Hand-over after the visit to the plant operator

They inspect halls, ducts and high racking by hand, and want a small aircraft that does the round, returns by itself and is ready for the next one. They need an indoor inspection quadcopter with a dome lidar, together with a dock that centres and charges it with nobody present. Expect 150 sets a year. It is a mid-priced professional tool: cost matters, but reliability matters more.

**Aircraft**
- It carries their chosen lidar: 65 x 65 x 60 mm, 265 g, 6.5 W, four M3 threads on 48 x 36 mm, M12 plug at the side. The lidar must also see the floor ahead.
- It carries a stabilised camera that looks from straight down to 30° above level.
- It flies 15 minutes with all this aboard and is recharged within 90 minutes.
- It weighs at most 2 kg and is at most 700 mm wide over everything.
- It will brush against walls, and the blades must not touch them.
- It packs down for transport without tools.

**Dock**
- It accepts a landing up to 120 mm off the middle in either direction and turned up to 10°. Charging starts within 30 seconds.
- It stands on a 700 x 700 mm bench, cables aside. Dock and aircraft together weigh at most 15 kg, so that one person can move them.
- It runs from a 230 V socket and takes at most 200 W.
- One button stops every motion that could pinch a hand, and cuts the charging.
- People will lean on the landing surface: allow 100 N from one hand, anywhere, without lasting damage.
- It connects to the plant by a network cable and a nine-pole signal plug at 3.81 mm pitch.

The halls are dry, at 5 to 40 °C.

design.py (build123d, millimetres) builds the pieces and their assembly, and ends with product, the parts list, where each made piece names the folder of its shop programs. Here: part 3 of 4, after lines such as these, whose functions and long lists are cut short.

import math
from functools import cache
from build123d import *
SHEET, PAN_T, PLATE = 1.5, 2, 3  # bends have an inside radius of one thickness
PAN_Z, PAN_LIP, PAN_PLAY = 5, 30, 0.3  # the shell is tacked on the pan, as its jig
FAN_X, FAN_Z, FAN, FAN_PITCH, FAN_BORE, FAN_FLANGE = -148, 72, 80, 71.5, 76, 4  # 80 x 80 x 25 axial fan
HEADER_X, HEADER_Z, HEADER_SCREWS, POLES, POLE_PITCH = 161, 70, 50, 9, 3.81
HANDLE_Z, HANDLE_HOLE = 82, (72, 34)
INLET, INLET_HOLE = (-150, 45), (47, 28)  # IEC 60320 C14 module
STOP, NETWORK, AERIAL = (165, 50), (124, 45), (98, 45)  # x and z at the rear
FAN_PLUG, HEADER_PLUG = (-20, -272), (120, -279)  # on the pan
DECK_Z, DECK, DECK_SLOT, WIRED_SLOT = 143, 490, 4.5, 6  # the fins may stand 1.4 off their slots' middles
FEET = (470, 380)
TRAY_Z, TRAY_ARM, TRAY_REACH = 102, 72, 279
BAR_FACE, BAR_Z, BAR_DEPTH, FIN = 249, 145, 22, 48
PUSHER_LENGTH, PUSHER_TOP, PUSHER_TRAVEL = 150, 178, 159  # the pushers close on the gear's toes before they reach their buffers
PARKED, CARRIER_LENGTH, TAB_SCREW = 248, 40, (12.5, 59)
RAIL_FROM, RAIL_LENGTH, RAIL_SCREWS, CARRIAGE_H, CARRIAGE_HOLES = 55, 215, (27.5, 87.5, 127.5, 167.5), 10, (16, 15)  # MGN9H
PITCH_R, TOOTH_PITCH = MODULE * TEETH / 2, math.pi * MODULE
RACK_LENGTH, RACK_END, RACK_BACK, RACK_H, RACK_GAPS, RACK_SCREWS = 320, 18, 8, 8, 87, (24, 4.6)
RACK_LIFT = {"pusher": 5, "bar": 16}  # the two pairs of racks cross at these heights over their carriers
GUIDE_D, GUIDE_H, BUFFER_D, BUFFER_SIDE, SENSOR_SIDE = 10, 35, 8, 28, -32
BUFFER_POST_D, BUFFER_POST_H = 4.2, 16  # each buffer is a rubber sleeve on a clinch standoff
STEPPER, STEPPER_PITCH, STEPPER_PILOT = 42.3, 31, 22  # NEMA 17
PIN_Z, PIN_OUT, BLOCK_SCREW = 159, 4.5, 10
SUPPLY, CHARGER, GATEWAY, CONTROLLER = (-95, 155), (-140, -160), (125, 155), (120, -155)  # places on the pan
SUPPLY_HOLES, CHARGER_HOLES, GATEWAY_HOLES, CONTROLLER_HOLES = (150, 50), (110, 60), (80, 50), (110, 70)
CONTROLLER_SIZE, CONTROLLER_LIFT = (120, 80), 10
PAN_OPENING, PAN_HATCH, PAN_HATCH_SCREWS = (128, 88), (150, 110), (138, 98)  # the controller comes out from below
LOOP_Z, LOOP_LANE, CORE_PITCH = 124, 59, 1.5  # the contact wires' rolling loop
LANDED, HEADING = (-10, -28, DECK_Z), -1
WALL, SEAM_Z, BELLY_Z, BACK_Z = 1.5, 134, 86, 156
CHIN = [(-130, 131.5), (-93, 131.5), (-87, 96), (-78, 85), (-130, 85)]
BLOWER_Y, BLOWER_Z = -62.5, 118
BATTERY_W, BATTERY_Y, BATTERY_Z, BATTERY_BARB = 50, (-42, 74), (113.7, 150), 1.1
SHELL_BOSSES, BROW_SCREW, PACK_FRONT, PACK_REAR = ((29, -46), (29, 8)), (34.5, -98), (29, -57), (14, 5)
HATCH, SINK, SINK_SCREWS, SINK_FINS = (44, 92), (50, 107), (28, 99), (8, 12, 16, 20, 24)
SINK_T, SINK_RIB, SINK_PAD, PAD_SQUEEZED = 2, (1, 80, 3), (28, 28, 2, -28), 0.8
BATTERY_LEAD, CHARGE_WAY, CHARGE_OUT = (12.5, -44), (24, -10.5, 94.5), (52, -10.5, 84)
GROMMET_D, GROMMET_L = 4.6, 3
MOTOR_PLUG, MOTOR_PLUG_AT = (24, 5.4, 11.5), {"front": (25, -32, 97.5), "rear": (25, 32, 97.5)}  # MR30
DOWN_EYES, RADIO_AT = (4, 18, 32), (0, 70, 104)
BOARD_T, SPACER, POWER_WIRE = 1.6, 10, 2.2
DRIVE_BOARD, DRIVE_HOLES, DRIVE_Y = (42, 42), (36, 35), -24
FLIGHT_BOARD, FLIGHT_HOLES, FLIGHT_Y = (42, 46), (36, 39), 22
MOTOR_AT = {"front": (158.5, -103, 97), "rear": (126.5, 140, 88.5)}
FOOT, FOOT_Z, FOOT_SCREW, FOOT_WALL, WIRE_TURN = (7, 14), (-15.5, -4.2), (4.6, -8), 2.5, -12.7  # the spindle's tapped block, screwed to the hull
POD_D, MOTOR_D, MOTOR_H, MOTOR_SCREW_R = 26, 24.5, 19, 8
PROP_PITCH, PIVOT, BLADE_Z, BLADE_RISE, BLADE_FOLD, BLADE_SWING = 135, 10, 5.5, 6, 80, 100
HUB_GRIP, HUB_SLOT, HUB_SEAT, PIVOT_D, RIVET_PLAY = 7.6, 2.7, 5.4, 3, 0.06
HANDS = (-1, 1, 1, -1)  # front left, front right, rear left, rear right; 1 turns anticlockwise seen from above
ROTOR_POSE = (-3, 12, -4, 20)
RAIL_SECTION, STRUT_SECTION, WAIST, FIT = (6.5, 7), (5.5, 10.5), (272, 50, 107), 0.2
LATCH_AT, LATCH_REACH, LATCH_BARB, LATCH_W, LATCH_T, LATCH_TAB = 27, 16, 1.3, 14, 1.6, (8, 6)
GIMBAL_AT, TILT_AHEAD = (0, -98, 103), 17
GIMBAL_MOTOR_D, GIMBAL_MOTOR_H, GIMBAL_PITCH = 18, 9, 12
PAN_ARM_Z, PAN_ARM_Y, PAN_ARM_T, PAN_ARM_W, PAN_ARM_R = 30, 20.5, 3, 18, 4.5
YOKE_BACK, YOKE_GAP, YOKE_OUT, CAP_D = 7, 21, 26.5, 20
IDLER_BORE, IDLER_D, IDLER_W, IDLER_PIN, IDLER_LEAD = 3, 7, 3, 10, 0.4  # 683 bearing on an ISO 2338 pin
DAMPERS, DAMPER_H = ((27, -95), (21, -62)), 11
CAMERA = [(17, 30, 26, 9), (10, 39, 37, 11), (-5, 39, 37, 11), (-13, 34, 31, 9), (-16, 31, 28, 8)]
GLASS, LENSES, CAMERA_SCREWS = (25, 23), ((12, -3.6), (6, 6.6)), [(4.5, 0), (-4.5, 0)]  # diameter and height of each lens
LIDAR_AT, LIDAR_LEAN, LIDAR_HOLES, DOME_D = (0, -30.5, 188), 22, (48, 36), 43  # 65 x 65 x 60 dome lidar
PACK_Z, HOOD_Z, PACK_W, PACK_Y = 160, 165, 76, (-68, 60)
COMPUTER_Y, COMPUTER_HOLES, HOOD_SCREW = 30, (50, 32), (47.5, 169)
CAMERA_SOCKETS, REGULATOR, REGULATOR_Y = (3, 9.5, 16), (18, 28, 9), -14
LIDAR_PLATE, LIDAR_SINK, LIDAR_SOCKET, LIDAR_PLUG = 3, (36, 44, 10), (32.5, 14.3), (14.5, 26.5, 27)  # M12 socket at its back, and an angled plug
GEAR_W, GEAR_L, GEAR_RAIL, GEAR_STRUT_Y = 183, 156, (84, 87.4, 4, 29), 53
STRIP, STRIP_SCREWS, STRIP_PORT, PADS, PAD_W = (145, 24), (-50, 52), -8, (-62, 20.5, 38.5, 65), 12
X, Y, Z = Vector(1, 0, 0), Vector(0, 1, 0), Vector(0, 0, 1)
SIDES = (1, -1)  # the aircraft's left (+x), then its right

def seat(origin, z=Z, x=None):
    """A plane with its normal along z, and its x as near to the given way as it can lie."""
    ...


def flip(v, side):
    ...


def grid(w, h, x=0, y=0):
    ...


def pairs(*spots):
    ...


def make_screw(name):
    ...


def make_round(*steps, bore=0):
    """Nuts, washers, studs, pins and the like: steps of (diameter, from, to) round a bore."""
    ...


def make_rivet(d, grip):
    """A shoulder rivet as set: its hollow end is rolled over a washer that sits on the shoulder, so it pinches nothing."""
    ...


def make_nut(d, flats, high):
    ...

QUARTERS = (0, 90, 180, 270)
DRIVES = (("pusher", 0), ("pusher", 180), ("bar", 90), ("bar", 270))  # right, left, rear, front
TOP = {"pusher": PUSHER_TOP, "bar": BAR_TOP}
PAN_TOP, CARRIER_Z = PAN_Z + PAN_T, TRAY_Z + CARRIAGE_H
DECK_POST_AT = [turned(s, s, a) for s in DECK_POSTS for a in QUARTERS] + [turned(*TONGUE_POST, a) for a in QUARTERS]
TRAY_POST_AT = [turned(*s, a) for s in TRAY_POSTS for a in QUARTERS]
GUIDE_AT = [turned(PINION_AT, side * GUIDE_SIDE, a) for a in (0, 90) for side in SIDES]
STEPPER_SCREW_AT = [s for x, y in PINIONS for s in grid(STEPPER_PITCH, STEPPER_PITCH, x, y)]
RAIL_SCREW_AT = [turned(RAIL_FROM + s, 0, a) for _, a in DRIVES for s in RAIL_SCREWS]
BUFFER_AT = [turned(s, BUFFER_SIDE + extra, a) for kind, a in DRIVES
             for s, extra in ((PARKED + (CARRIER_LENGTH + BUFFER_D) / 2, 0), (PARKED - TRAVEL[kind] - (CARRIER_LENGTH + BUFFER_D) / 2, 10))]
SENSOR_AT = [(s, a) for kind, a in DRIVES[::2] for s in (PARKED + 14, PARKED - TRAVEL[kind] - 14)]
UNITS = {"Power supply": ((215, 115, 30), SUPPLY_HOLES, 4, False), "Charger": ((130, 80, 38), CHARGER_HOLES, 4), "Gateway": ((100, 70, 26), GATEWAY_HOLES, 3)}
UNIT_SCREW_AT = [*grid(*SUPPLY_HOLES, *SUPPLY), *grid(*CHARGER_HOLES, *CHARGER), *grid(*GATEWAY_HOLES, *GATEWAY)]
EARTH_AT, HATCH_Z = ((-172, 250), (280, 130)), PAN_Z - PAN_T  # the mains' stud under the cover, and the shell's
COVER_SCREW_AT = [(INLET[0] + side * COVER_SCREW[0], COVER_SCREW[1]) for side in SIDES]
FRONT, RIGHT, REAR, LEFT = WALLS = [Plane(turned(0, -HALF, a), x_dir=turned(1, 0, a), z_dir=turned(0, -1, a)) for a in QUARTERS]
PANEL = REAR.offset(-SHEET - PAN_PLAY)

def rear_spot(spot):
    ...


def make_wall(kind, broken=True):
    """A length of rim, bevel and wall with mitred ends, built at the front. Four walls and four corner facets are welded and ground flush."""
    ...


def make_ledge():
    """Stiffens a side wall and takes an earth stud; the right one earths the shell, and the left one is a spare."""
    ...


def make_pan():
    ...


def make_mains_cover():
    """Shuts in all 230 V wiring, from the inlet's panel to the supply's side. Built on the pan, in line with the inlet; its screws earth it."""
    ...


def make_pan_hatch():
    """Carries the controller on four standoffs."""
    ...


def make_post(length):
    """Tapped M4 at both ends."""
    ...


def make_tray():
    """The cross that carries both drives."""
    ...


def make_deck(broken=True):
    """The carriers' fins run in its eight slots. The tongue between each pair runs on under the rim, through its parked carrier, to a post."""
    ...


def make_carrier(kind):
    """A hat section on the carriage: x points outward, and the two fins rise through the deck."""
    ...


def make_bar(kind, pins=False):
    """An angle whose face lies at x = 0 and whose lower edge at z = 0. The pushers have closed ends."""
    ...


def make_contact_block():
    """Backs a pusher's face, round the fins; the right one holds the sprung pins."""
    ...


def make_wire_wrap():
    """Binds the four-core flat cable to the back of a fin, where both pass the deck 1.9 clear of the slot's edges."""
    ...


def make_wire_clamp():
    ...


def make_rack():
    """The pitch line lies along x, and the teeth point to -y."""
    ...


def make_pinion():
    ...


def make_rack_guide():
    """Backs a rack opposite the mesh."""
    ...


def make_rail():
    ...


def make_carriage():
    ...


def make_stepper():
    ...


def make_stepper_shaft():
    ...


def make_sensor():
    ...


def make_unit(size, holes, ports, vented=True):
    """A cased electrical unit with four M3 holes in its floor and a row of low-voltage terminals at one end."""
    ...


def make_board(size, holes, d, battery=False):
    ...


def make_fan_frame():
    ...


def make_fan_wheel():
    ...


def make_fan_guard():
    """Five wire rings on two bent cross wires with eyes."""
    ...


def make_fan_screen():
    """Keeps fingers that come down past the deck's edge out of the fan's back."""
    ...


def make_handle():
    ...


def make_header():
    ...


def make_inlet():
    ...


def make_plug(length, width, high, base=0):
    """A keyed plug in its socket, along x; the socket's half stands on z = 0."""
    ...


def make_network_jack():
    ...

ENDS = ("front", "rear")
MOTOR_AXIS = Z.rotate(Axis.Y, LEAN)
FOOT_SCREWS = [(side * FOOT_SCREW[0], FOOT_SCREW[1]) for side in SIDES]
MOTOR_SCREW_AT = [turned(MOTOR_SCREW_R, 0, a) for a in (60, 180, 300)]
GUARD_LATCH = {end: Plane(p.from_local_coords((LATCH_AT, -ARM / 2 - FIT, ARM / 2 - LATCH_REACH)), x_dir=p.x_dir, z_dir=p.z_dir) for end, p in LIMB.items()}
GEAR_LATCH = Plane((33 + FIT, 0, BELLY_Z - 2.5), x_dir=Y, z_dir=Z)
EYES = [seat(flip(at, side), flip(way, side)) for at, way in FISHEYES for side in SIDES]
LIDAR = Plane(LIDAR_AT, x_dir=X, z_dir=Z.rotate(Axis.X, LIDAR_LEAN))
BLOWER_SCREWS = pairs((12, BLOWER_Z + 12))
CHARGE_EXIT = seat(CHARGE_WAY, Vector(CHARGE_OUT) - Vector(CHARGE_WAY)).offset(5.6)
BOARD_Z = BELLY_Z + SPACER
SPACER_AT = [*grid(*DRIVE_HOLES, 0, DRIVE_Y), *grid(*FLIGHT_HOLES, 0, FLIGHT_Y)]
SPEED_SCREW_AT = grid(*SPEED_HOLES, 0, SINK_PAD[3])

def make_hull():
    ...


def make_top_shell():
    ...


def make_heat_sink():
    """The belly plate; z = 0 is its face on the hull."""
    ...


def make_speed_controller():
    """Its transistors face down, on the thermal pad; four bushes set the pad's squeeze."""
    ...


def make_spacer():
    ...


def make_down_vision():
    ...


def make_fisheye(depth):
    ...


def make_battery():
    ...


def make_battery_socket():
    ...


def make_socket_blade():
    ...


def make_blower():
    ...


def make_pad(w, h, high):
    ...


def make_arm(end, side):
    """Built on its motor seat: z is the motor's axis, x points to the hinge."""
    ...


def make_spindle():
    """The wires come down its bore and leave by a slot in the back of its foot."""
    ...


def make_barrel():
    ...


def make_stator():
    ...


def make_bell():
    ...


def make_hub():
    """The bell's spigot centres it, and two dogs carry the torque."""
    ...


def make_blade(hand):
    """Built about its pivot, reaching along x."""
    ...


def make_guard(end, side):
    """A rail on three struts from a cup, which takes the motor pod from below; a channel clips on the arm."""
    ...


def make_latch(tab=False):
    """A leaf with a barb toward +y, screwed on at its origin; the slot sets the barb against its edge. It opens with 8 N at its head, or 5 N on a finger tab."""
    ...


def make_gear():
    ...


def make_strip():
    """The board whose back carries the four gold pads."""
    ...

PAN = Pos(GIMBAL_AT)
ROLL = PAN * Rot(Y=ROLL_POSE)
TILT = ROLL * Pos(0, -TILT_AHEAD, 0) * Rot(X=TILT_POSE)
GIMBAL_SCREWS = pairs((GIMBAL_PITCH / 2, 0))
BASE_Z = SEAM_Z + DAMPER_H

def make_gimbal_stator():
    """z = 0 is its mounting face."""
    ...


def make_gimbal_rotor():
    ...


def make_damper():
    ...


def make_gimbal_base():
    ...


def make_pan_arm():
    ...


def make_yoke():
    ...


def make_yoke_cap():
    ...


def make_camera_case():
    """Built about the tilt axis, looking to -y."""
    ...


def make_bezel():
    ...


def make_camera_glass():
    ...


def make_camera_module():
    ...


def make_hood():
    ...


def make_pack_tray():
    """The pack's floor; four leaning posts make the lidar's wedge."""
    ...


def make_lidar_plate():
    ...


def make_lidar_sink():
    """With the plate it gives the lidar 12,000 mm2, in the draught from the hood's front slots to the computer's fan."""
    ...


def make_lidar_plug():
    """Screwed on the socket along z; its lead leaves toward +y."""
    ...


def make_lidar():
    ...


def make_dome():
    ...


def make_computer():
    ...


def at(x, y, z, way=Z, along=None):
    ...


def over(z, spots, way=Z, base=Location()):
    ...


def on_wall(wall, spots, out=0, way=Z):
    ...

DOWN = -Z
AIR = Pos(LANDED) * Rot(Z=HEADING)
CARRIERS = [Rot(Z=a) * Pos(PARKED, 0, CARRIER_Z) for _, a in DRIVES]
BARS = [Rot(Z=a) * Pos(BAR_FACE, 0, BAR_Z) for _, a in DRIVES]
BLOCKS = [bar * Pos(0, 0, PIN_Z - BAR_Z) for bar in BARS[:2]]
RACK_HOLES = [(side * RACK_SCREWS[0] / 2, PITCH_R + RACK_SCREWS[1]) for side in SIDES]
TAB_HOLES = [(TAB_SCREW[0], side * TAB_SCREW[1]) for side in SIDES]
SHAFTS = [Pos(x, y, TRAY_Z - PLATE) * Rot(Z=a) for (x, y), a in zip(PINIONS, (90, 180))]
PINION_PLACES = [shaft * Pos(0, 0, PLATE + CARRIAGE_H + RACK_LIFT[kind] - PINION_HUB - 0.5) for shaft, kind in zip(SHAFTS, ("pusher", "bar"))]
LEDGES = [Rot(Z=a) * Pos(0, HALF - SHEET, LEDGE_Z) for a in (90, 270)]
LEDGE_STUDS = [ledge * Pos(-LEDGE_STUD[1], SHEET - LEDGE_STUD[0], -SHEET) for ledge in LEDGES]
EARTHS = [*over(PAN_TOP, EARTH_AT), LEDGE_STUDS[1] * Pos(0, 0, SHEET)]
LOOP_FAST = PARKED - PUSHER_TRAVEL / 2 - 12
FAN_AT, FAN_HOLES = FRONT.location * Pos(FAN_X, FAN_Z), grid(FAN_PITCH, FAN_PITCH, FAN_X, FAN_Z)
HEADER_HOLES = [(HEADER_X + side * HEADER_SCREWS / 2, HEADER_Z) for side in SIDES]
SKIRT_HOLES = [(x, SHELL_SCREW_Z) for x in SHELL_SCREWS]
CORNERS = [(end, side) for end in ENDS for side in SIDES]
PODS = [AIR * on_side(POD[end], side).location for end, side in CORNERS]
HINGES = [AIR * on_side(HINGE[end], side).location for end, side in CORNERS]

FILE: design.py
BELLS = [AIR * seat(flip(MOTOR_AT[end], side), flip(MOTOR_AXIS, side)).location * Rot(Z=a) for (end, side), a in zip(CORNERS, ROTOR_POSE)]
HUBS = [bell * Pos(0, 0, MOTOR_H) for bell in BELLS]
BLADES = [hub * Rot(Z=a) * Pos(PIVOT, 0, BLADE_Z) for hub in HUBS for a in (0, 180)]
mirrored_latch = lambda plane, side: Plane(flip(plane.origin, side), x_dir=side * flip(plane.x_dir, side), z_dir=flip(plane.z_dir, side))
LATCHES = [AIR * mirrored_latch(plane, side).location for plane in (*GUARD_LATCH.values(), GEAR_LATCH) for side in SIDES]
GIMBAL_MOTORS = [AIR * PAN * at(0, 0, BASE_Z - GIMBAL_AT[2], DOWN), AIR * ROLL * at(0, PAN_ARM_Y, 0, -Y), AIR * TILT * at(YOKE_GAP, 0, 0, -X)]
GIMBAL_STATORS = [AIR * PAN * at(0, 0, BASE_Z - GIMBAL_AT[2], DOWN), AIR * PAN * at(0, PAN_ARM_Y, 0, -Y), AIR * ROLL * at(YOKE_GAP, -TILT_AHEAD, 0, -X)]
IDLER = AIR * TILT * at(-YOKE_GAP, 0, 0, -X)
PACK = AIR * LIDAR.location

PLACES = {
    "Base pan": [Location()],
    "Foot": over(PAN_Z, grid(*FEET)),
    "Skirt nut": [p for wall in WALLS for p in on_wall(wall, SKIRT_HOLES, -SHEET - PAN_PLAY - PAN_T, DOWN)],
    "Hatch nut": over(PAN_TOP, grid(*PAN_HATCH_SCREWS, *CONTROLLER)),
    "Pan hatch": [Pos(*CONTROLLER, HATCH_Z)],
    "Hatch screw": over(HATCH_Z, grid(*PAN_HATCH_SCREWS, *CONTROLLER), DOWN),
    "Board standoff": over(HATCH_Z, grid(*CONTROLLER_HOLES, *CONTROLLER)),
    "Earth stud": [*over(PAN_Z, EARTH_AT), *LEDGE_STUDS],
    "Earth tag": EARTHS,
    "Earth washer": [earth * Pos(0, 0, 0.8) for earth in EARTHS],
    "Earth nut": [earth * Pos(0, 0, 1.3) for earth in EARTHS],
    "Power supply": [Pos(*SUPPLY, PAN_TOP) * Rot(Z=180)],
    "Charger": [Pos(*CHARGER, PAN_TOP)],
    "Gateway": [Pos(*GATEWAY, PAN_TOP)],
    "Mains cover": [Pos(INLET[0], 0, PAN_TOP)],
    "Cover nut": over(PAN_Z, COVER_SCREW_AT, DOWN),
    "Cover screw": over(PAN_TOP + SHEET, COVER_SCREW_AT),
    "Fan plug": [Pos(*FAN_PLUG, PAN_TOP)],
    "Header plug": [Pos(*HEADER_PLUG, PAN_TOP) * Rot(Z=180)],
    "Unit screw": over(PAN_Z, UNIT_SCREW_AT, DOWN),
    "Controller board": [Pos(*CONTROLLER, HATCH_Z + CONTROLLER_LIFT)],
    "Controller screw": over(HATCH_Z + CONTROLLER_LIFT + BOARD_T, grid(*CONTROLLER_HOLES, *CONTROLLER)),
    "Tray post": over(PAN_TOP, TRAY_POST_AT),
    "Deck post": over(PAN_TOP, DECK_POST_AT),
    "Post screw": [*over(PAN_Z, TRAY_POST_AT, DOWN), *over(TRAY_Z, TRAY_POST_AT), *over(PAN_Z, DECK_POST_AT, DOWN)],
    "Drive tray": [Pos(0, 0, TRAY_Z)],
    "Stepper": SHAFTS,
    "Stepper shaft": SHAFTS,
    "Stepper screw": over(TRAY_Z, STEPPER_SCREW_AT),
    "Pinion": PINION_PLACES,
    "Pinion set screw": [p * at(7, 0, 4, X) for p in PINION_PLACES],
    "Rail": [Rot(Z=a) * Pos(RAIL_FROM, 0, TRAY_Z) for _, a in DRIVES],
    "Carriage": [c * Pos(0, 0, -CARRIAGE_H) for c in CARRIERS],
    "Rail screw": over(TRAY_Z + 3, RAIL_SCREW_AT),
    "Pusher carrier": CARRIERS[:2],
    "Bar carrier": CARRIERS[2:],
    "Carrier screw": [p for c in CARRIERS for p in over(SHEET, grid(*CARRIAGE_HOLES), base=c)],
    "Low standoff": [p for c in CARRIERS[:2] for p in over(0, RACK_HOLES, base=c)],
    "High standoff": [p for c in CARRIERS[2:] for p in over(0, RACK_HOLES, base=c)],
    "Tab nut": [p for c, (kind, _) in zip(CARRIERS, DRIVES) for p in over(TOP[kind] - CARRIER_Z - 2 * SHEET, TAB_HOLES, DOWN, c)],
    "Rack": [c * Pos(0, PITCH_R, RACK_LIFT[kind]) for c, (kind, _) in zip(CARRIERS, DRIVES)],
    "Rack screw": [p for c, (kind, _) in zip(CARRIERS, DRIVES) for p in over(RACK_LIFT[kind] + RACK_H, RACK_HOLES, base=c)],
    "Rack guide": over(TRAY_Z, GUIDE_AT),
    "Guide screw": over(TRAY_Z + GUIDE_H - 8, GUIDE_AT),
    "Buffer post": over(TRAY_Z - PLATE, BUFFER_AT),
    "Buffer": over(TRAY_Z, BUFFER_AT),
    "End sensor": [Rot(Z=a) * Pos(s, SENSOR_SIDE, TRAY_Z) for s, a in SENSOR_AT],
    "Sensor screw": [Rot(Z=a) * Pos(s, SENSOR_SIDE - 6, TRAY_Z + 5) for s, a in SENSOR_AT],
    "Deck": [Pos(0, 0, DECK_Z)],
    "Deck stud": over(DECK_Z, DECK_POST_AT, DOWN),
    "Contact pusher": BARS[:1],
    "Plain pusher": BARS[1:2],
    "Centring bar": BARS[2:],
    "Bar screw": [p for c, (kind, _) in zip(CARRIERS, DRIVES) for p in over(TOP[kind] - CARRIER_Z, TAB_HOLES, base=c)],
    "Contact block": BLOCKS,
    "Block insert": [b * at(BLOCK_SCREW, side * (PUSHER_LENGTH / 2 - SHEET - 0.05), 0, side * Y) for b in BLOCKS for side in SIDES],
    "Block screw": [b * at(BLOCK_SCREW, side * PUSHER_LENGTH / 2, 0, side * Y) for b in BLOCKS for side in SIDES],
    "Contact pin": [BLOCKS[0] * at(SHEET, y, 0, -X) for y in PADS],
    "Wire wrap": [Pos(PARKED, FIN, DECK_Z)],
    "Wire clamp": [Pos(LOOP_FAST + 7, LOOP_LANE + 1.5 * CORE_PITCH, TRAY_Z)],
    "Front wall": [Location()],
    "Rear wall": [Rot(Z=180)],
    "Side wall": [Rot(Z=270), Rot(Z=90)],
    "Corner facet": [Rot(Z=a + 45) for a in QUARTERS],
    "Wall ledge": LEDGES,
    "Skirt screw": [p for wall in WALLS for p in on_wall(wall, SKIRT_HOLES)],
    "Fan": [FAN_AT * Pos(0, 0, -SHEET)],
    "Fan wheel": [FAN_AT * Pos(0, 0, -SHEET)],
    "Fan guard": [FAN_AT],
    "Fan screen": [FAN_AT * at(0, 0, -SHEET - 25, DOWN)],
    "Fan screw": on_wall(FRONT, FAN_HOLES, 1.6),
    "Fan nut": on_wall(FRONT, FAN_HOLES, -SHEET - FAN_FLANGE, DOWN),
    "Signal header": on_wall(FRONT, [(HEADER_X, HEADER_Z)]),
    "Header nut": on_wall(FRONT, HEADER_HOLES, -SHEET, DOWN),
    "Header screw": on_wall(FRONT, HEADER_HOLES, 1.2),
    "Handle": [wall.location * Pos(0, HANDLE_Z) for wall in (LEFT, RIGHT)],
    "Mains inlet": on_wall(PANEL, [rear_spot(INLET)]),
    "Network jack": on_wall(PANEL, [rear_spot(NETWORK)]),
    "Stop button": on_wall(PANEL, [rear_spot(STOP)]),
    "Stop button nut": on_wall(PANEL, [rear_spot(STOP)], -PAN_T, DOWN),
    "Aerial": on_wall(PANEL, [rear_spot(AERIAL)]),
    "Aerial nut": on_wall(PANEL, [rear_spot(AERIAL)], -PAN_T, DOWN),
    # the aircraft
    "Hull": [AIR],
    "Top shell": [AIR],
    "Top shell screw": [*over(SEAM_Z + 3, pairs(*SHELL_BOSSES), base=AIR), *over(CHIN[0][1], pairs(BROW_SCREW), DOWN, AIR)],
    "Pack insert": over(BACK_Z + 1, pairs(PACK_FRONT, PACK_REAR), base=AIR),
    "Front fisheye": [AIR * eye.location for eye in EYES[:2]],
    "Rear fisheye": [AIR * eye.location for eye in EYES[2:]],
    "Satellite receiver": [AIR * at(0, -54, BACK_Z - WALL - 0.05, DOWN)],
    "Command receiver": [AIR * at(*RADIO_AT, -Y)],
    "Drive board": [AIR * Pos(0, DRIVE_Y, BOARD_Z)],
    "Flight board": [AIR * Pos(0, FLIGHT_Y, BOARD_Z)],
    "Board spacer": over(BELLY_Z, SPACER_AT, base=AIR),
    "Board screw": over(BOARD_Z + BOARD_T, SPACER_AT, base=AIR),
    "Speed controller": [AIR * Pos(0, SINK_PAD[3], BELLY_Z + SINK_PAD[2])],
    "Speed controller screw": over(BELLY_Z + SINK_PAD[2] + 3.5, SPEED_SCREW_AT, base=AIR),
    "Motor plug": [AIR * at(*flip(MOTOR_PLUG_AT[end], side), Z, -Y) for end, side in CORNERS],
    "Heat sink": [AIR * Pos(0, 0, BELLY_Z)],
    "Thermal pad": [AIR * Pos(0, SINK_PAD[3], BELLY_Z + SINK_PAD[2])],
    "Down vision module": [AIR * Pos(0, 0, BELLY_Z)],
    "Sink screw": over(BELLY_Z - SINK_T, grid(*SINK_SCREWS), DOWN, AIR),
    "Blower": [AIR * at(0, BLOWER_Y, BLOWER_Z, Y, Z)],
    "Blower screw": [AIR * at(x, BLOWER_Y + 2, z, Y) for x, z in BLOWER_SCREWS],
    "Battery socket": [AIR * Pos(0, BATTERY_Y[0], BATTERY_Z[0])],
    "Socket blade": [AIR * Pos(x, BATTERY_Y[0], BATTERY_Z[0]) for x, _ in pairs(BATTERY_LEAD)],
    "Socket screw": over(BATTERY_Z[0] + 2, pairs((6, BATTERY_Y[0] - 7)), base=AIR),
    "Wire grommet": [AIR * CHARGE_EXIT.location],
    "Battery": [AIR],
    "Front left arm": PODS[:1],
    "Front right arm": PODS[1:2],
    "Rear left arm": PODS[2:3],
    "Rear right arm": PODS[3:],
    "Hinge spindle": HINGES,
    "Hinge barrel": HINGES,
    "Hinge screw": [hinge * at(FOOT[0] / 2 + FOOT_WALL, y, z, X) for hinge in HINGES for y, z in FOOT_SCREWS],
    "Motor stator": PODS,
    "Motor bell": BELLS,
    "Motor screw": [p for pod in PODS for p in over(-5.5, MOTOR_SCREW_AT, DOWN, pod)],
    "Hub": HUBS,
    "Hub screw": [hub * Pos(0, 0, HUB_SEAT) for hub in HUBS],
    "Anticlockwise blade": [b for i, b in enumerate(BLADES) if HANDS[i // 2] > 0],
    "Clockwise blade": [b for i, b in enumerate(BLADES) if HANDS[i // 2] < 0],
    "Blade rivet": [b * Pos(0, 0, HUB_GRIP / 2) for b in BLADES],
    "Front left guard": [AIR],
    "Front right guard": [AIR],
    "Rear left guard": [AIR],
    "Rear right guard": [AIR],
    "Waist screw": over(WAIST[2] - 3, pairs(WAIST[:2]), DOWN, AIR),
    "Latch": LATCHES[:4],
    "Gear latch": LATCHES[4:],
    "Latch screw": [latch * at(0, -LATCH_T, 0, -Y) for latch in LATCHES],
    "Landing gear": [AIR],
    "Contact strip": [AIR * at(GEAR_RAIL[1] + BOARD_T, 0, sum(GEAR_RAIL[2:]) / 2, -X)],
    "Strip screw": [AIR * at(GEAR_RAIL[1] + BOARD_T, y, sum(GEAR_RAIL[2:]) / 2, X) for y in STRIP_SCREWS],
    "Damper": over(SEAM_Z, pairs(*DAMPERS), base=AIR),
    "Gimbal base": [AIR * Pos(0, 0, BASE_Z)],
    "Base screw": over(BASE_Z + 2, pairs(*DAMPERS), base=AIR),
    "Gimbal stator": GIMBAL_STATORS,
    "Gimbal rotor": GIMBAL_MOTORS,
    "Stator screw": [p for m, t in zip(GIMBAL_STATORS, (2, PAN_ARM_T, 3)) for p in over(-t, GIMBAL_SCREWS, DOWN, m)],
    "Rotor screw": [p for m, t in zip(GIMBAL_MOTORS, (PAN_ARM_T, 2.5, 2.5)) for p in over(GIMBAL_MOTOR_H + t, GIMBAL_SCREWS, base=m)],
    "Pan arm": [AIR * PAN],
    "Cable bush": [AIR * Pos(*GIMBAL_AT[:2], BASE_Z), AIR * PAN * Pos(0, 0, PAN_ARM_Z), AIR * PAN * at(0, PAN_ARM_Y, 0, Y)],
    "Yoke": [AIR * ROLL],
    "Yoke cap": [AIR * ROLL * at(side * YOKE_OUT, -TILT_AHEAD, 0, side * X) for side in SIDES],
    "Idler pin": [IDLER * Pos(0, 0, IDLER_W - IDLER_PIN)],
    "Idler inner ring": [IDLER],
    "Idler outer ring": [IDLER],
    "Camera case": [AIR * TILT],
    "Camera module": [AIR * TILT],
    "Camera screw": [AIR * TILT * at(x, CAMERA[0][0], 0, Y) for x, _ in CAMERA_SCREWS],
    "Camera bezel": [AIR * TILT],
    "Camera glass": [AIR * TILT * at(0, CAMERA[-1][0] + 1, 0, -Y)],
    "Pack tray": [AIR],
    "Tray screw": over(PACK_Z + WALL + 0.5, pairs(PACK_REAR), base=AIR),
    "Lidar plate": [PACK],
    "Lidar sink": [PACK * Pos(0, 0, -LIDAR_PLATE)],
    "Lidar plug": [PACK * at(0, *LIDAR_SOCKET, Y)],
    "Lidar": [PACK],
    "Lidar dome": [PACK],
    "Lidar screw": over(-LIDAR_PLATE - 4, grid(*LIDAR_HOLES), DOWN, PACK),
    "Regulator": [AIR * Pos(0, REGULATOR_Y, PACK_Z + WALL)],
    "Computer": [AIR * Pos(0, COMPUTER_Y, HOOD_Z + 2)],
    "Computer screw": over(HOOD_Z + 3.6, grid(*COMPUTER_HOLES, 0, COMPUTER_Y), base=AIR),
    "Hood": [AIR],
    "Hood bolt": over(BACK_Z + 17, pairs(PACK_FRONT), base=AIR),
    "Hood screw": [AIR * at(side * PACK_W / 2, *HOOD_SCREW, side * X) for side in SIDES],
}

SCREWS = {
    "Unit screw": "ISO7045 M3x6", "Cover screw": "ISO7045 M3x6", "Controller screw": "ISO7045 M3x6", "Post screw": "ISO7045 M4x10", "Stepper screw": "ISO7380 M3x6",
    "Pinion set screw": "ISO4026 M3x5", "Rail screw": "ISO4762 M3x6", "Carrier screw": "ISO7380 M3x4", "Rack screw": "ISO7380 M3x12",
    "Guide screw": "ISO4762 M3x30", "Sensor screw": "ISO7380 M3x8", "Bar screw": "ISO7045 M3x6", "Block screw": "ISO7380 M3x6",
    "Skirt screw": "ISO7045 M4x8", "Fan screw": "ISO7045 M4x14", "Header screw": "ISO7045 M3x6", "Top shell screw": "TAPPING 2.2x9.5",
    "Board screw": "ISO7045 M2x5", "Speed controller screw": "ISO7045 M2x8", "Sink screw": "TAPPING 2.2x6.5", "Blower screw": "TAPPING 2.2x6.5", "Socket screw": "TAPPING 2.2x6.5",
    "Hinge screw": "ISO7045 M2.5x8", "Motor screw": "ISO4762 M2x8", "Hub screw": "ISO4762 M3x8", "Waist screw": "TAPPING 2.2x6.5",
    "Latch screw": "TAPPING 2.2x6.5", "Strip screw": "TAPPING 2.2x6.5", "Base screw": "ISO7045 M2x5", "Stator screw": "ISO7045 M2x5",
    "Rotor screw": "ISO7045 M2x5", "Camera screw": "ISO7045 M2x5", "Tray screw": "ISO7045 M2.5x10", "Lidar screw": "ISO4762 M3x10",
    "Computer screw": "TAPPING 2.2x6.5", "Hood bolt": "ISO7045 M2.5x20", "Hood screw": "TAPPING 2.2x6.5", "Hatch screw": "ISO7380 M3x6",
}


def copies(name, piece=None):
    piece = piece or make_screw(SCREWS[name])
    return [place * piece for place in PLACES[name]]


if __name__ == "__main__":
    assembly = Compound(children=[
        *copies("Base pan", make_pan()),  # Base pan
        *copies("Foot", make_round((20, -PAN_Z, 0))),  # Foot
        *copies("Skirt nut", make_round((5.4, -0.9, 0), (7.9, 0, 2), bore=4)),  # Skirt nut
        *copies("Hatch nut", make_round((4.2, -0.9, 0), (6.3, 0, 1.5), bore=3)),  # Hatch nut
        *copies("Pan hatch", make_pan_hatch()),  # Pan hatch
        *copies("Hatch screw"),  # Hatch screw
        *copies("Board standoff", make_round((4.2, 0, CONTROLLER_LIFT), bore=3)),  # Board standoff
        *copies("Earth stud", make_round((4, 0, 12))),  # Earth stud
        *copies("Earth tag", make_round((9, 0, 0.8), bore=4.3)),  # Earth tag
        *copies("Earth washer", make_round((8, 0, 0.5), bore=4.3)),  # Earth washer
        *copies("Earth nut", make_nut(4, 7, 3.2)),  # Earth nut
        *copies("Power supply", make_unit(*UNITS["Power supply"])),  # Power supply
        *copies("Charger", make_unit(*UNITS["Charger"])),  # Charger
        *copies("Gateway", make_unit(*UNITS["Gateway"])),  # Gateway
        *copies("Mains cover", make_mains_cover()),  # Mains cover
        *copies("Cover nut", make_round((4.2, -0.9, 0), (6.3, 0, 1.5), bore=3)),  # Cover nut
        *copies("Cover screw"),  # Cover screw
        *copies("Fan plug", make_plug(24, 8, 8, base=20)),  # Fan plug
        *copies("Header plug", make_plug(26, 20, 10)),  # Header plug
        *copies("Unit screw"),  # Unit screw
        *copies("Controller board", make_board(CONTROLLER_SIZE, CONTROLLER_HOLES, 3.2)),  # Controller board
        *copies("Controller screw"),  # Controller screw
        *copies("Tray post", make_post(TRAY_Z - PLATE - PAN_TOP)),  # Tray post
        *copies("Deck post", make_post(DECK_Z - PLATE - PAN_TOP)),  # Deck post
        *copies("Post screw"),  # Post screw
        *copies("Drive tray", make_tray()),  # Drive tray
        *copies("Stepper", make_stepper()),  # Stepper
        *copies("Stepper shaft", make_stepper_shaft()),  # Stepper shaft
        *copies("Stepper screw"),  # Stepper screw
        *copies("Pinion", make_pinion()),  # Pinion
        *copies("Pinion set screw"),  # Pinion set screw
        *copies("Rail", make_rail()),  # Rail
        *copies("Carriage", make_carriage()),  # Carriage
        *copies("Rail screw"),  # Rail screw
        *copies("Pusher carrier", make_carrier("pusher")),  # Pusher carrier
        *copies("Bar carrier", make_carrier("bar")),  # Bar carrier
        *copies("Carrier screw"),  # Carrier screw
        *copies("Low standoff", make_round((4.2, 0, RACK_LIFT["pusher"]), bore=3)),  # Low standoff
        *copies("High standoff", make_round((4.2, 0, RACK_LIFT["bar"]), bore=3)),  # High standoff
        *copies("Tab nut", make_round((4.2, -0.9, 0), (6.3, 0, 1.5), bore=3)),  # Tab nut
        *copies("Rack", make_rack()),  # Rack
        *copies("Rack screw"),  # Rack screw
        *copies("Rack guide", make_rack_guide()),  # Rack guide
        *copies("Guide screw"),  # Guide screw
        *copies("Buffer post", make_round((BUFFER_POST_D, 0, BUFFER_POST_H), bore=3)),  # Buffer post
        *copies("Buffer", make_round((BUFFER_D, 0, BUFFER_POST_H - PLATE), bore=BUFFER_POST_D)),  # Buffer
        *copies("End sensor", make_sensor()),  # End sensor
        *copies("Sensor screw"),  # Sensor screw
        *copies("Deck", make_deck()),  # Deck
        *copies("Deck stud", make_round((4, 0, 12))),  # Deck stud
        *copies("Contact pusher", make_bar("pusher", True)),  # Contact pusher
        *copies("Plain pusher", make_bar("pusher")),  # Plain pusher
        *copies("Centring bar", make_bar("bar")),  # Centring bar
        *copies("Bar screw"),  # Bar screw
        *copies("Contact block", make_contact_block()),  # Contact block
        *copies("Block insert", make_round((4, -4, 0), bore=3)),  # Block insert
        *copies("Block screw"),  # Block screw
        *copies("Contact pin", make_round((1.5, -19, -15), (3, -15, 0), (4, 0, 1), (2.4, 1, SHEET + PIN_OUT))),  # Contact pin
        *copies("Wire wrap", make_wire_wrap()),  # Wire wrap
        *copies("Wire clamp", make_wire_clamp()),  # Wire clamp
        *copies("Front wall", make_wall("front")),  # Front wall
        *copies("Rear wall", make_wall("rear")),  # Rear wall
        *copies("Side wall", make_wall("side")),  # Side wall
        *copies("Corner facet", make_wall("corner")),  # Corner facet
        *copies("Wall ledge", make_ledge()),  # Wall ledge
        *copies("Skirt screw"),  # Skirt screw
        *copies("Fan", make_fan_frame()),  # Fan
        *copies("Fan wheel", make_fan_wheel()),  # Fan wheel
        *copies("Fan guard", make_fan_guard()),  # Fan guard
        *copies("Fan screen", make_fan_screen()),  # Fan screen
        *copies("Fan screw"),  # Fan screw
        *copies("Fan nut", make_nut(4, 7, 5)),  # Fan nut
        *copies("Signal header", make_header()),  # Signal header
        *copies("Header nut", make_round((4.2, -0.9, 0), (6.3, 0, 1.5), bore=3)),  # Header nut
        *copies("Header screw"),  # Header screw
        *copies("Handle", make_handle()),  # Handle
        *copies("Mains inlet", make_inlet()),  # Mains inlet
        *copies("Network jack", make_network_jack()),  # Network jack
        *copies("Stop button", make_round((15, -21, -12), (16, -12, 0), (22, 0, 4), (14, 4, 9), (30, 9, 16), (26, 16, 18))),  # Stop button
        *copies("Stop button nut", make_nut(16, 24, 8)),  # Stop button nut
        *copies("Aerial", make_round((6, -9, 0), (10, 0, 8), (8, 8, 28))),  # Aerial
        *copies("Aerial nut", make_nut(6, 10, 3)),  # Aerial nut
        *copies("Hull", make_hull()),  # Hull
        *copies("Top shell", make_top_shell()),  # Top shell
        *copies("Top shell screw"),  # Top shell screw
        *copies("Pack insert", make_round((3.5, -4, 0), bore=2.5)),  # Pack insert
        *copies("Front fisheye", make_fisheye(7)),  # Front fisheye
        *copies("Rear fisheye", make_fisheye(4)),  # Rear fisheye
        *copies("Satellite receiver", make_pad(20, 18, 6)),  # Satellite receiver
        *copies("Drive board", make_board(DRIVE_BOARD, DRIVE_HOLES, 2.4, battery=True)),  # Drive board
        *copies("Flight board", make_board(FLIGHT_BOARD, FLIGHT_HOLES, 2.4)),  # Flight board
        *copies("Command receiver", make_pad(20, 11, 3)),  # Command receiver
        *copies("Board spacer", make_spacer()),  # Board spacer
        *copies("Board screw"),  # Board screw
        *copies("Speed controller", make_speed_controller()),  # Speed controller
        *copies("Speed controller screw"),  # Speed controller screw
        *copies("Motor plug", make_plug(*MOTOR_PLUG)),  # Motor plug
        *copies("Heat sink", make_heat_sink()),  # Heat sink
        *copies("Thermal pad", make_pad(SINK_PAD[0], 15, PAD_SQUEEZED)),  # Thermal pad
        *copies("Down vision module", make_down_vision()),  # Down vision module
        *copies("Sink screw"),  # Sink screw
        *copies("Blower", make_blower()),  # Blower
        *copies("Blower screw"),  # Blower screw
        *copies("Battery socket", make_battery_socket()),  # Battery socket
        *copies("Socket blade", make_socket_blade()),  # Socket blade
        *copies("Socket screw"),  # Socket screw
        *copies("Wire grommet", make_round((GROMMET_D, 0, GROMMET_L), bore=2.9)),  # Wire grommet
        *copies("Battery", make_battery()),  # Battery
        *copies("Front left arm", make_arm("front", 1)),  # Front left arm
        *copies("Front right arm", make_arm("front", -1)),  # Front right arm
        *copies("Rear left arm", make_arm("rear", 1)),  # Rear left arm
        *copies("Rear right arm", make_arm("rear", -1)),  # Rear right arm
        *copies("Hinge spindle", make_spindle()),  # Hinge spindle
        *copies("Hinge barrel", make_barrel()),  # Hinge barrel
        *copies("Hinge screw"),  # Hinge screw
        *copies("Motor stator", make_stator()),  # Motor stator
        *copies("Motor bell", make_bell()),  # Motor bell
        *copies("Motor screw"),  # Motor screw
        *copies("Hub", make_hub()),  # Hub
        *copies("Hub screw"),  # Hub screw
        *copies("Anticlockwise blade", make_blade(1)),  # Anticlockwise blade
        *copies("Clockwise blade", make_blade(-1)),  # Clockwise blade
        *copies("Blade rivet", make_rivet(PIVOT_D - RIVET_PLAY, HUB_GRIP)),  # Blade rivet
        *copies("Front left guard", make_guard("front", 1)),  # Front left guard
        *copies("Front right guard", make_guard("front", -1)),  # Front right guard
        *copies("Rear left guard", make_guard("rear", 1)),  # Rear left guard
        *copies("Rear right guard", make_guard("rear", -1)),  # Rear right guard
        *copies("Waist screw"),  # Waist screw
        *copies("Latch", make_latch()),  # Latch
        *copies("Gear latch", make_latch(True)),  # Gear latch
        *copies("Latch screw"),  # Latch screw
        *copies("Landing gear", make_gear()),  # Landing gear
        *copies("Contact strip", make_strip()),  # Contact strip
        *copies("Strip screw"),  # Strip screw
        *copies("Damper", make_damper()),  # Damper
        *copies("Gimbal base", make_gimbal_base()),  # Gimbal base
        *copies("Base screw"),  # Base screw
        *copies("Gimbal stator", make_gimbal_stator()),  # Gimbal stator
        *copies("Gimbal rotor", make_gimbal_rotor()),  # Gimbal rotor
        *copies("Stator screw"),  # Stator screw
        *copies("Rotor screw"),  # Rotor screw
        *copies("Pan arm", make_pan_arm()),  # Pan arm
        *copies("Cable bush", make_round((4, 0, PAN_ARM_T), bore=2.8)),  # Cable bush
        *copies("Yoke", make_yoke()),  # Yoke
        *copies("Yoke cap", make_yoke_cap()),  # Yoke cap
        *copies("Idler pin", make_round((IDLER_BORE, 0, IDLER_PIN))),  # Idler pin
        *copies("Idler inner ring", make_round((4.3, 0, IDLER_W), bore=IDLER_BORE)),  # Idler inner ring
        *copies("Idler outer ring", make_round((IDLER_D, 0, IDLER_W), bore=4.4)),  # Idler outer ring
        *copies("Camera case", make_camera_case()),  # Camera case
        *copies("Camera module", make_camera_module()),  # Camera module
        *copies("Camera screw"),  # Camera screw
        *copies("Camera bezel", make_bezel()),  # Camera bezel
        *copies("Camera glass", make_camera_glass()),  # Camera glass
        *copies("Pack tray", make_pack_tray()),  # Pack tray
        *copies("Tray screw"),  # Tray screw
        *copies("Lidar plate", make_lidar_plate()),  # Lidar plate
        *copies("Lidar sink", make_lidar_sink()),  # Lidar sink
        *copies("Lidar plug", make_lidar_plug()),  # Lidar plug
        *copies("Lidar", make_lidar()),  # Lidar
        *copies("Lidar dome", make_dome()),  # Lidar dome
        *copies("Lidar screw"),  # Lidar screw
        *copies("Regulator", make_pad(*REGULATOR)),  # Regulator
        *copies("Computer", make_computer()),  # Computer
        *copies("Computer screw"),  # Computer screw
        *copies("Hood", make_hood()),  # Hood
        *copies("Hood bolt"),  # Hood bolt
        *copies("Hood screw"),  # Hood screw
    ])

    def all_of(*names):
        return [f"{name}-{i + 1}" for name in names for i in range(len(PLACES[name]))]

    def share(k, n, *names):
        """The k-th of n equal shares of these pieces' copies."""
        return [c for name in names for c in all_of(name)[k * len(PLACES[name]) // n:(k + 1) * len(PLACES[name]) // n]]

    def place(copy):
        name, _, number = copy.rpartition("-")
        return Plane(PLACES[name][int(number) - 1])

    def listed(v):
        return [round(a, 4) for a in Vector(v)]

    def aloft(*point):
        return (AIR * Pos(*point)).position

    def heading(way):
        return Vector(way).rotate(Axis.Z, HEADING)

    def put(which, way=Z, travel=60):
        return {"put": [which] if isinstance(which, str) else which, "from": listed(way), "travel": travel}

    def fit(which, travel=30, sense=1):
        """Steps that bring copies in along their own axes: screws, nuts, inserts and pins."""
        ways = {}
        for copy in all_of(which) if isinstance(which, str) else which:
            ways.setdefault(tuple(listed(place(copy).z_dir * sense)), []).append(copy)
        return [put(group, way, travel) for way, group in ways.items()]

    def built(name, steps, way=Z, travel=100):
        return [{"group": name, "steps": steps}, put("@" + name, way, travel)]

    def made(folder, material, finish, **more):
        return {"folder": folder, "material": material, "finish": finish, **more}

    def bought(name, material, finish, grams, threads=None):
        return {"bought": name, "material": material, "finish": finish, "grams": grams, **({"threads": threads} if threads else {})}

    def tapped(d, pitch, z0, z1, *spots, male=False):
        return [{"male": male, "d": d, "pitch": pitch, "from": [x, y, z0], "to": [x, y, z1]} for x, y in spots or [(0, 0)]]

    def hinge(name, on, moves, plane, **more):
        return {"name": name, "type": "hinge", "on": on, "moves": moves, "at": listed(plane.origin), "axis": listed(plane.z_dir), **more}

    def slide(name, on, moves, origin, way, travel, **more):
        return {"name": name, "type": "slide", "on": on, "moves": moves, "at": listed(origin), "axis": listed(way), "range": [0, travel], **more}

    def rounded(radius, *stretches):
        """(body, point, way) along stretches of (body, frame, corner, corner, ...). From one stretch to the next a cable hangs free."""
        run = []
        for body, frame, *corners in stretches:
            points = [(frame * Pos(Vector(c))).position for c in corners]
            ways = [(b - a).normalized() for a, b in zip(points, points[1:])]
            run.append((body, points[0], ways[0]))
            for point, before, after in zip(points[1:], ways, ways[1:]):
                half = math.radians(before.get_angle(after)) / 2
                run.append((body, point - before * radius * math.tan(half), before))
                if half > 0.4:
                    run.append((body, point + (after - before).normalized() * radius * (1 / math.cos(half) - 1), (before + after).normalized()))
                run.append((body, point + after * radius * math.tan(half), after))
            run.append((body, points[-1], ways[-1]))
        return run

    def drawn(d, colour, run):
        return {"d": d, "finish": f"{colour} plastic", "through": [[body, listed(point), listed(way)] for body, point, way in run]}

    def cable(d, colour, *stretches):
        return drawn(d, colour, rounded(3.6 * d, *stretches))

    def cores(run, count, radius):
        """Runs that lie side by side round the given one."""
        wires = []
        for k in range(count):
            off, wire = seat((0, 0, 0), run[0][2]).y_dir.rotate(Axis((0, 0, 0), run[0][2]), 360 * k / count) * radius, []
            for (_, _, before), (body, point, way) in zip(run[:1] + run, run):
                if before.get_angle(way) > 0.1:
                    off = off.rotate(Axis((0, 0, 0), before.cross(way)), before.get_angle(way))
                wire.append((body, point + off, way))
            wires.append(wire)
        return wires

    def twin(width, *stretches):
        """A fine ribbon or bundle of supply and signal cores."""
        return [drawn(width / 2, colour, wire) for colour, wire in zip(("red", "black"), cores(rounded(3.6 * width, *stretches), 2, width / 4))]

    SHEET_ALLOY, BAR_ALLOY, NYLON = "aluminium 5052-H32", "aluminium 6061-T6", "PA12"
    WHITE, GREY, DARK, BLACK = "#e6e6e1 paint", "#555b5e plastic", "#38383b plastic", "#1b1b1d plastic"
    STEPPER_UNIT, RAIL_UNIT = "stepper motor NEMA 17, 0.4 N m, 1.5 A", "linear guide MGN9H, rail 215"
    MOTOR_UNIT, GIMBAL_UNIT = "brushless outrunner motor 2010, 750 rpm a volt, 0.12 ohm, 9 A steady, 13 A peak, cooled by its propeller", "brushless gimbal motor 18 x 9 with its driver, angle sensor and end stops, hollow shaft, 15.4 V 0.3 A"
    SOCKET_UNIT = "blade battery socket, two 60 A poles and four signal contacts"
    HINGE_UNIT, FAN_UNIT, LIDAR_UNIT = "sprung over-centre torque hinge 11 x 25 with tapped foot, 0.5 N m", "brushless fan motor with wheel 80 x 25, 24 V 2 W", "dome lidar 360 degrees, 9 to 27 V 6.5 W"
    NAMES = [f"{end} {hand}" for end in ENDS for hand in ("left", "right")]
    SLIDES = ("right pusher", "left pusher", "rear bar", "front bar")
    ARMS, GUARDS = [f"{n.capitalize()} arm-1" for n in NAMES], [f"{n.capitalize()} guard-1" for n in NAMES]
    hands = {1: iter(all_of("Anticlockwise blade")), -1: iter(all_of("Clockwise blade"))}
    BLADE_COPIES = [next(hands[hand]) for hand in HANDS for _ in SIDES]
    BLADE_NAMES = [f"{n} blade {k}" for n in NAMES for k in "AB"]
    CARRIER_COPIES, BAR_COPIES = all_of("Pusher carrier", "Bar carrier"), all_of("Contact pusher", "Plain pusher", "Centring bar")
    STANDOFFS, PANELS = all_of("Low standoff", "High standoff"), ("Front wall-1", "Side wall-2", "Rear wall-1", "Side wall-1")

    pieces = {name: {"bought": size} for name, size in SCREWS.items()}
    for name in list(PLACES)[list(PLACES).index("Hull"):]:
        if name in SCREWS:
            pieces[name]["finish"] = "blackened steel"
    pieces |= {
        **{name: made(name.lower().replace(" ", "_"), SHEET_ALLOY, WHITE) for name in ("Front wall", "Rear wall", "Side wall", "Corner facet")},
        "Wall ledge": made("wall_ledge", SHEET_ALLOY, WHITE),
        "Base pan": made("base_pan", SHEET_ALLOY, "aluminium"),
        "Pan hatch": made("pan_hatch", SHEET_ALLOY, "aluminium"),
        "Mains cover": made("mains_cover", SHEET_ALLOY, "aluminium"),
        "Drive tray": made("drive_tray", SHEET_ALLOY, "black anodised aluminium"),
        "Deck": made("deck", SHEET_ALLOY, "#d9d9e0 paint"),  # its markers are printed
        "Tray post": made("tray_post", BAR_ALLOY, "aluminium"),
        "Deck post": made("deck_post", BAR_ALLOY, "aluminium"),
        "Pusher carrier": made("pusher_carrier", SHEET_ALLOY, "aluminium"),
        "Bar carrier": made("bar_carrier", SHEET_ALLOY, "aluminium"),
        "Contact pusher": made("contact_pusher", SHEET_ALLOY, WHITE),
        "Plain pusher": made("plain_pusher", SHEET_ALLOY, WHITE),
        "Centring bar": made("centring_bar", SHEET_ALLOY, WHITE),
        "Contact block": made("contact_block", NYLON, "white plastic"),
        "Rack": made("rack", "steel C45", "blackened steel"),
        "Pinion": made("pinion", "brass C360", "brass"),
        "Rack guide": made("rack_guide", "acetal (POM)", "white plastic"),
        "Controller board": made("controller_board", "FR4", "green plastic"),
        "Hull": made("hull", NYLON, GREY),
        "Top shell": made("top_shell", NYLON, GREY),
        "Heat sink": made("heat_sink", BAR_ALLOY, "black anodised aluminium"),
        "Drive board": made("drive_board", "FR4", "black plastic"),
        "Flight board": made("flight_board", "FR4", "black plastic"),
        **{arm[:-2]: made(arm[:-2].lower().replace(" ", "_"), NYLON, GREY) for arm in ARMS},
        **{guard[:-2]: made(guard[:-2].lower().replace(" ", "_"), NYLON, "#474c4e plastic") for guard in GUARDS},
        "Hub": made("hub", NYLON, BLACK),
        "Anticlockwise blade": made("anticlockwise_blade", "PA6-GF30", DARK),
        "Clockwise blade": made("clockwise_blade", "PA6-GF30", DARK),
        "Latch": made("latch", NYLON, "#474c4e plastic", flexible=True),
        "Gear latch": made("gear_latch", NYLON, BLACK, flexible=True),
        "Landing gear": made("landing_gear", NYLON, BLACK),
        "Contact strip": made("contact_strip", "FR4", "black plastic"),
        "Gimbal base": made("gimbal_base", SHEET_ALLOY, "black anodised aluminium"),
        "Pan arm": made("pan_arm", BAR_ALLOY, "black anodised aluminium"),
        "Yoke": made("yoke", NYLON, BLACK),
        "Yoke cap": made("yoke_cap", NYLON, BLACK),
        "Camera case": made("camera_case", NYLON, "#262628 plastic"),
        "Camera bezel": made("camera_bezel", NYLON, "#262628 plastic"),
        "Pack tray": made("pack_tray", NYLON, DARK),
        "Lidar plate": made("lidar_plate", SHEET_ALLOY, "aluminium"),
        "Hood": made("hood", NYLON, DARK),
        "Foot": {"bought": "FOOT 20x5"},
        "Skirt nut": {"bought": "CLINCH M4"},
        "Tab nut": {"bought": "CLINCH M3"},
        "Hatch nut": {"bought": "CLINCH M3"},
        "Cover nut": {"bought": "CLINCH M3"},
        "Fan nut": {"bought": "ISO10511 M4"},
        "Header nut": {"bought": "CLINCH M3"},
        "Board standoff": {"bought": f"STANDOFF M3x{CONTROLLER_LIFT}"},
        "Low standoff": {"bought": f"STANDOFF M3x{RACK_LIFT['pusher']}"},
        "High standoff": {"bought": f"STANDOFF M3x{RACK_LIFT['bar']}"},
        "Buffer post": {"bought": f"STANDOFF M3x{BUFFER_POST_H}"},
        "Earth stud": {"bought": "STUD M4x12"},
        "Deck stud": {"bought": "STUD M4x12"},
        "Earth tag": bought("ring terminal M4", "brass", "tin", 0.4),
        "Earth washer": bought("toothed lock washer M4", "steel", "zinc steel", 0.1),
        "Wire grommet": bought("cable grommet and strain relief sleeve 4.6 x 3", "silicone", "black rubber", 0.03),
        "Cable bush": bought("cable bush 4 x 3", "silicone", "black rubber", 0.03),
        "Wire wrap": bought("wrap of glass-cloth tape, 9 wide", "glass cloth tape", "black plastic", 0.2),
        "Wire clamp": bought("self-adhesive flat cable clamp 12 x 14", "nylon", "black plastic", 0.5),
        "Fan plug": bought("keyed in-line plug and socket, two poles, on an adhesive base", "nylon", "white plastic", 2),
        "Header plug": bought("keyed in-line plug and socket, nine poles, on an adhesive base", "nylon", "white plastic", 5),
        "Lidar sink": bought("extruded heat sink 36 x 44 x 10", "aluminium", "black anodised aluminium", 16),
        "Lidar plug": bought("angled M12 plug with its leads", "plastic", "black plastic", 10, tapped(12, 1, 0, 8.5)),
        "Motor plug": bought("MR30 keyed three-pole plug and socket, 15 A", "nylon", "yellow plastic", 2),
        "Board spacer": bought(f"hexagon spacer M2 x {SPACER}, male and female", "aluminium", "aluminium", 0.3, tapped(2, 0.4, 0, -3, male=True) + tapped(2, 0.4, SPACER, SPACER - 5)),
        "Speed controller": bought("four-in-one MOSFET speed controller 30 x 30, 4S, 4 x 30 A, with its capacitors and motor leads, set up and read back over DShot", "plastic", "black plastic", 10),
        "Command receiver": bought("2.4 GHz command and telemetry receiver with ceramic aerial, 5 V", "plastic", "black plastic", 1.5),
        "Earth nut": {"bought": "ISO4032 M4"},
        "Block insert": {"bought": "INSERT M3x4"},
        "Pack insert": {"bought": "INSERT M2.5x4"},
        "Stop button nut": {"bought": "ISO4035 M16x1"},
        "Aerial nut": {"bought": "ISO4035 M6x0.75"},
        "Blade rivet": bought(f"shoulder rivet {PIVOT_D} x {HUB_GRIP} with washer", "steel", "blackened steel", 0.5) | {"set": True},
        "Idler pin": {"bought": f"ISO2338 {IDLER_BORE}x{IDLER_PIN}"},
        "Idler inner ring": {"bought": "BEARING 683"},
        "Idler outer ring": {"bought": "BEARING 683"},
        "Power supply": bought("fanless power supply 230 V to 24 V 200 W in a closed case, mains leads at its side", "aluminium", "aluminium", 660, tapped(3, 0.5, 0, 5, *grid(*SUPPLY_HOLES))),
        "Charger": bought("CC/CV charger module 24 V to 17.6 V 5 A", "aluminium", "black anodised aluminium", 300, tapped(3, 0.5, 0, 5, *grid(*CHARGER_HOLES))),
        "Gateway": bought("radio and network gateway 24 V 6 W", "aluminium", "dark grey paint", 190, tapped(3, 0.5, 0, 5, *grid(*GATEWAY_HOLES))),
        "Stepper": bought(STEPPER_UNIT, "steel", "blackened steel", 272, tapped(3, 0.5, 0, -5, *grid(STEPPER_PITCH, STEPPER_PITCH))),
        "Stepper shaft": bought(STEPPER_UNIT, "steel", "steel", 8),
        "Rail": bought(RAIL_UNIT, "steel", "steel", 82),
        "Carriage": bought(RAIL_UNIT, "steel", "steel", 26, tapped(3, 0.5, CARRIAGE_H, CARRIAGE_H - 3, *grid(*CARRIAGE_HOLES))),
        "Buffer": bought("rubber buffer sleeve 8 x 13, bore 4, 70 Shore A", "rubber", "black rubber", 0.6),
        "End sensor": bought("flat inductive proximity sensor 8 x 23, 24 V, 2 mm on all metals", "plastic", "orange plastic", 5),
        "Contact pin": bought("sprung contact pin 3 x 25, stroke 3, 1.2 N at 2 mm, gold plated, 6 A", "brass", "gold", 1),
        "Fan": bought(FAN_UNIT, "plastic", "black plastic", 55),
        "Fan wheel": bought(FAN_UNIT, "plastic", "black plastic", 25),
        "Fan guard": bought("wire finger guard 80", "steel", "chrome", 16),
        "Fan screen": bought("self-adhesive perforated finger screen 80", "steel", "blackened steel", 13),
        "Signal header": bought("feed-through terminal header, 9 poles at 3.81", "plastic", "#3f9a4d plastic", 10),
        "Handle": bought("snap-in flush pull handle 82 x 42", "ABS", "#8d8d92 plastic", 20),
        "Mains inlet": bought("snap-in IEC C14 inlet with fuse and switch, 250 V 4 A", "plastic", "black plastic", 25),
        "Network jack": bought("snap-in RJ45 feed-through socket", "plastic", "black plastic", 8),
        "Stop button": bought("emergency stop switch 16 mm, 24 V 10 A", "plastic", "red plastic", 20, tapped(16, 1, 0, -12, male=True)),
        "Aerial": bought("stub aerial 2.4 GHz with bulkhead socket", "plastic", "black plastic", 8, tapped(6, 0.75, 0, -9, male=True)),
        "Front fisheye": bought("fisheye camera module 10 x 10, MIPI, 3.3 V", "glass", "#0c0c10 plastic", 2),
        "Rear fisheye": bought("fisheye camera module 10 x 7, MIPI, 3.3 V", "glass", "#0c0c10 plastic", 2),
        "Satellite receiver": bought("GNSS receiver with patch aerial and compass, 3.3 V", "ceramic", "#cdb89a plastic", 7),
        "Down vision module": bought("stereo camera and infrared range sensor module, MIPI, 3.3 V", "plastic", "#0c0c10 plastic", 5),
        "Thermal pad": bought("self-adhesive thermal pad 28 x 15 x 1.2", "silicone", "grey rubber", 1),  # drawn as it is squeezed, to 0.8
        "Blower": bought("blower 30 x 7, 5 V 0.7 W", "plastic", "black plastic", 6),
        "Battery socket": bought(SOCKET_UNIT, "plastic", "black plastic", 2),
        "Socket blade": bought(SOCKET_UNIT, "brass", "gold", 0.7),
        "Battery": bought("lithium battery pack 4S 15.4 V 5000 mAh with protection board, SMBus gauge, thermistor and two latches", "plastic", "#2c2e31 plastic", 335),
        "Hinge spindle": bought(HINGE_UNIT, "steel", "steel", 8,
                                [{"male": False, "d": 2.5, "pitch": 0.45, "from": [FOOT[0] / 2, y, z], "to": [-FOOT[0] / 2, y, z]} for y, z in FOOT_SCREWS]),
        "Hinge barrel": bought(HINGE_UNIT, "steel", "steel", 3),
        "Motor stator": bought(MOTOR_UNIT, "steel", "#232325 paint", 24, tapped(2, 0.4, 0, 3.2, *MOTOR_SCREW_AT)),
        "Motor bell": bought(MOTOR_UNIT, "steel", "#151517 paint", 17, tapped(3, 0.5, MOTOR_H + 2, MOTOR_H - 3.3)),
        "Damper": bought("rubber vibration mount 7.6 x 11, M2", "rubber", "black rubber", 0.6, tapped(2, -0.4, 0, -4, male=True) + tapped(2, 0.4, DAMPER_H, DAMPER_H - 4)),
        "Gimbal stator": bought(GIMBAL_UNIT, "steel", "#151517 paint", 5, tapped(2, 0.4, 0, 4, *GIMBAL_SCREWS)),
        "Gimbal rotor": bought(GIMBAL_UNIT, "steel", "#151517 paint", 4, tapped(2, 0.4, GIMBAL_MOTOR_H, 5.7, *GIMBAL_SCREWS)),
        "Camera module": bought("wide and tele camera module, MIPI, 5 V 2 W", "glass", "black plastic", 22,
                                [{"male": False, "d": 2, "pitch": 0.4, "from": [x, CAMERA[0][0] - 2, 0], "to": [x, CAMERA[0][0] - 6, 0]} for x, _ in CAMERA_SCREWS]),
        "Camera glass": bought("cover glass 25 x 23 x 1", "glass", "clear", 1.4),
        "Lidar": bought(LIDAR_UNIT, "aluminium", "aluminium", 235, tapped(3, 0.5, 0, 4, *grid(*LIDAR_HOLES)) +
                        [{"male": True, "d": 12, "pitch": 1, "from": [0, *LIDAR_SOCKET], "to": [0, LIDAR_SOCKET[0] + 8, LIDAR_SOCKET[1]]}]),
        "Lidar dome": bought(LIDAR_UNIT, "plastic", "#123f5c plastic", 30),
        "Regulator": bought("fused DC-DC converter module 12 V 3 A", "plastic", "red plastic", 10),
        "Computer": bought("single-board computer with six MIPI camera inputs, video encoder, Ethernet, Wi-Fi and fan cooler, 12 V 10 W", "aluminium", "black anodised aluminium", 60),
    }

    def carried(k):
        """What rides on carriage k."""
        own = share(k, 4, "Carriage", "Carrier screw", "Tab nut", "Rack", "Rack screw", "Bar screw") + [CARRIER_COPIES[k], BAR_COPIES[k], *STANDOFFS[2 * k:2 * k + 2]]
        return own + (share(k, 2, "Contact block", "Block insert", "Block screw") if k < 2 else []) + (all_of("Contact pin", "Wire wrap") if k == 0 else [])
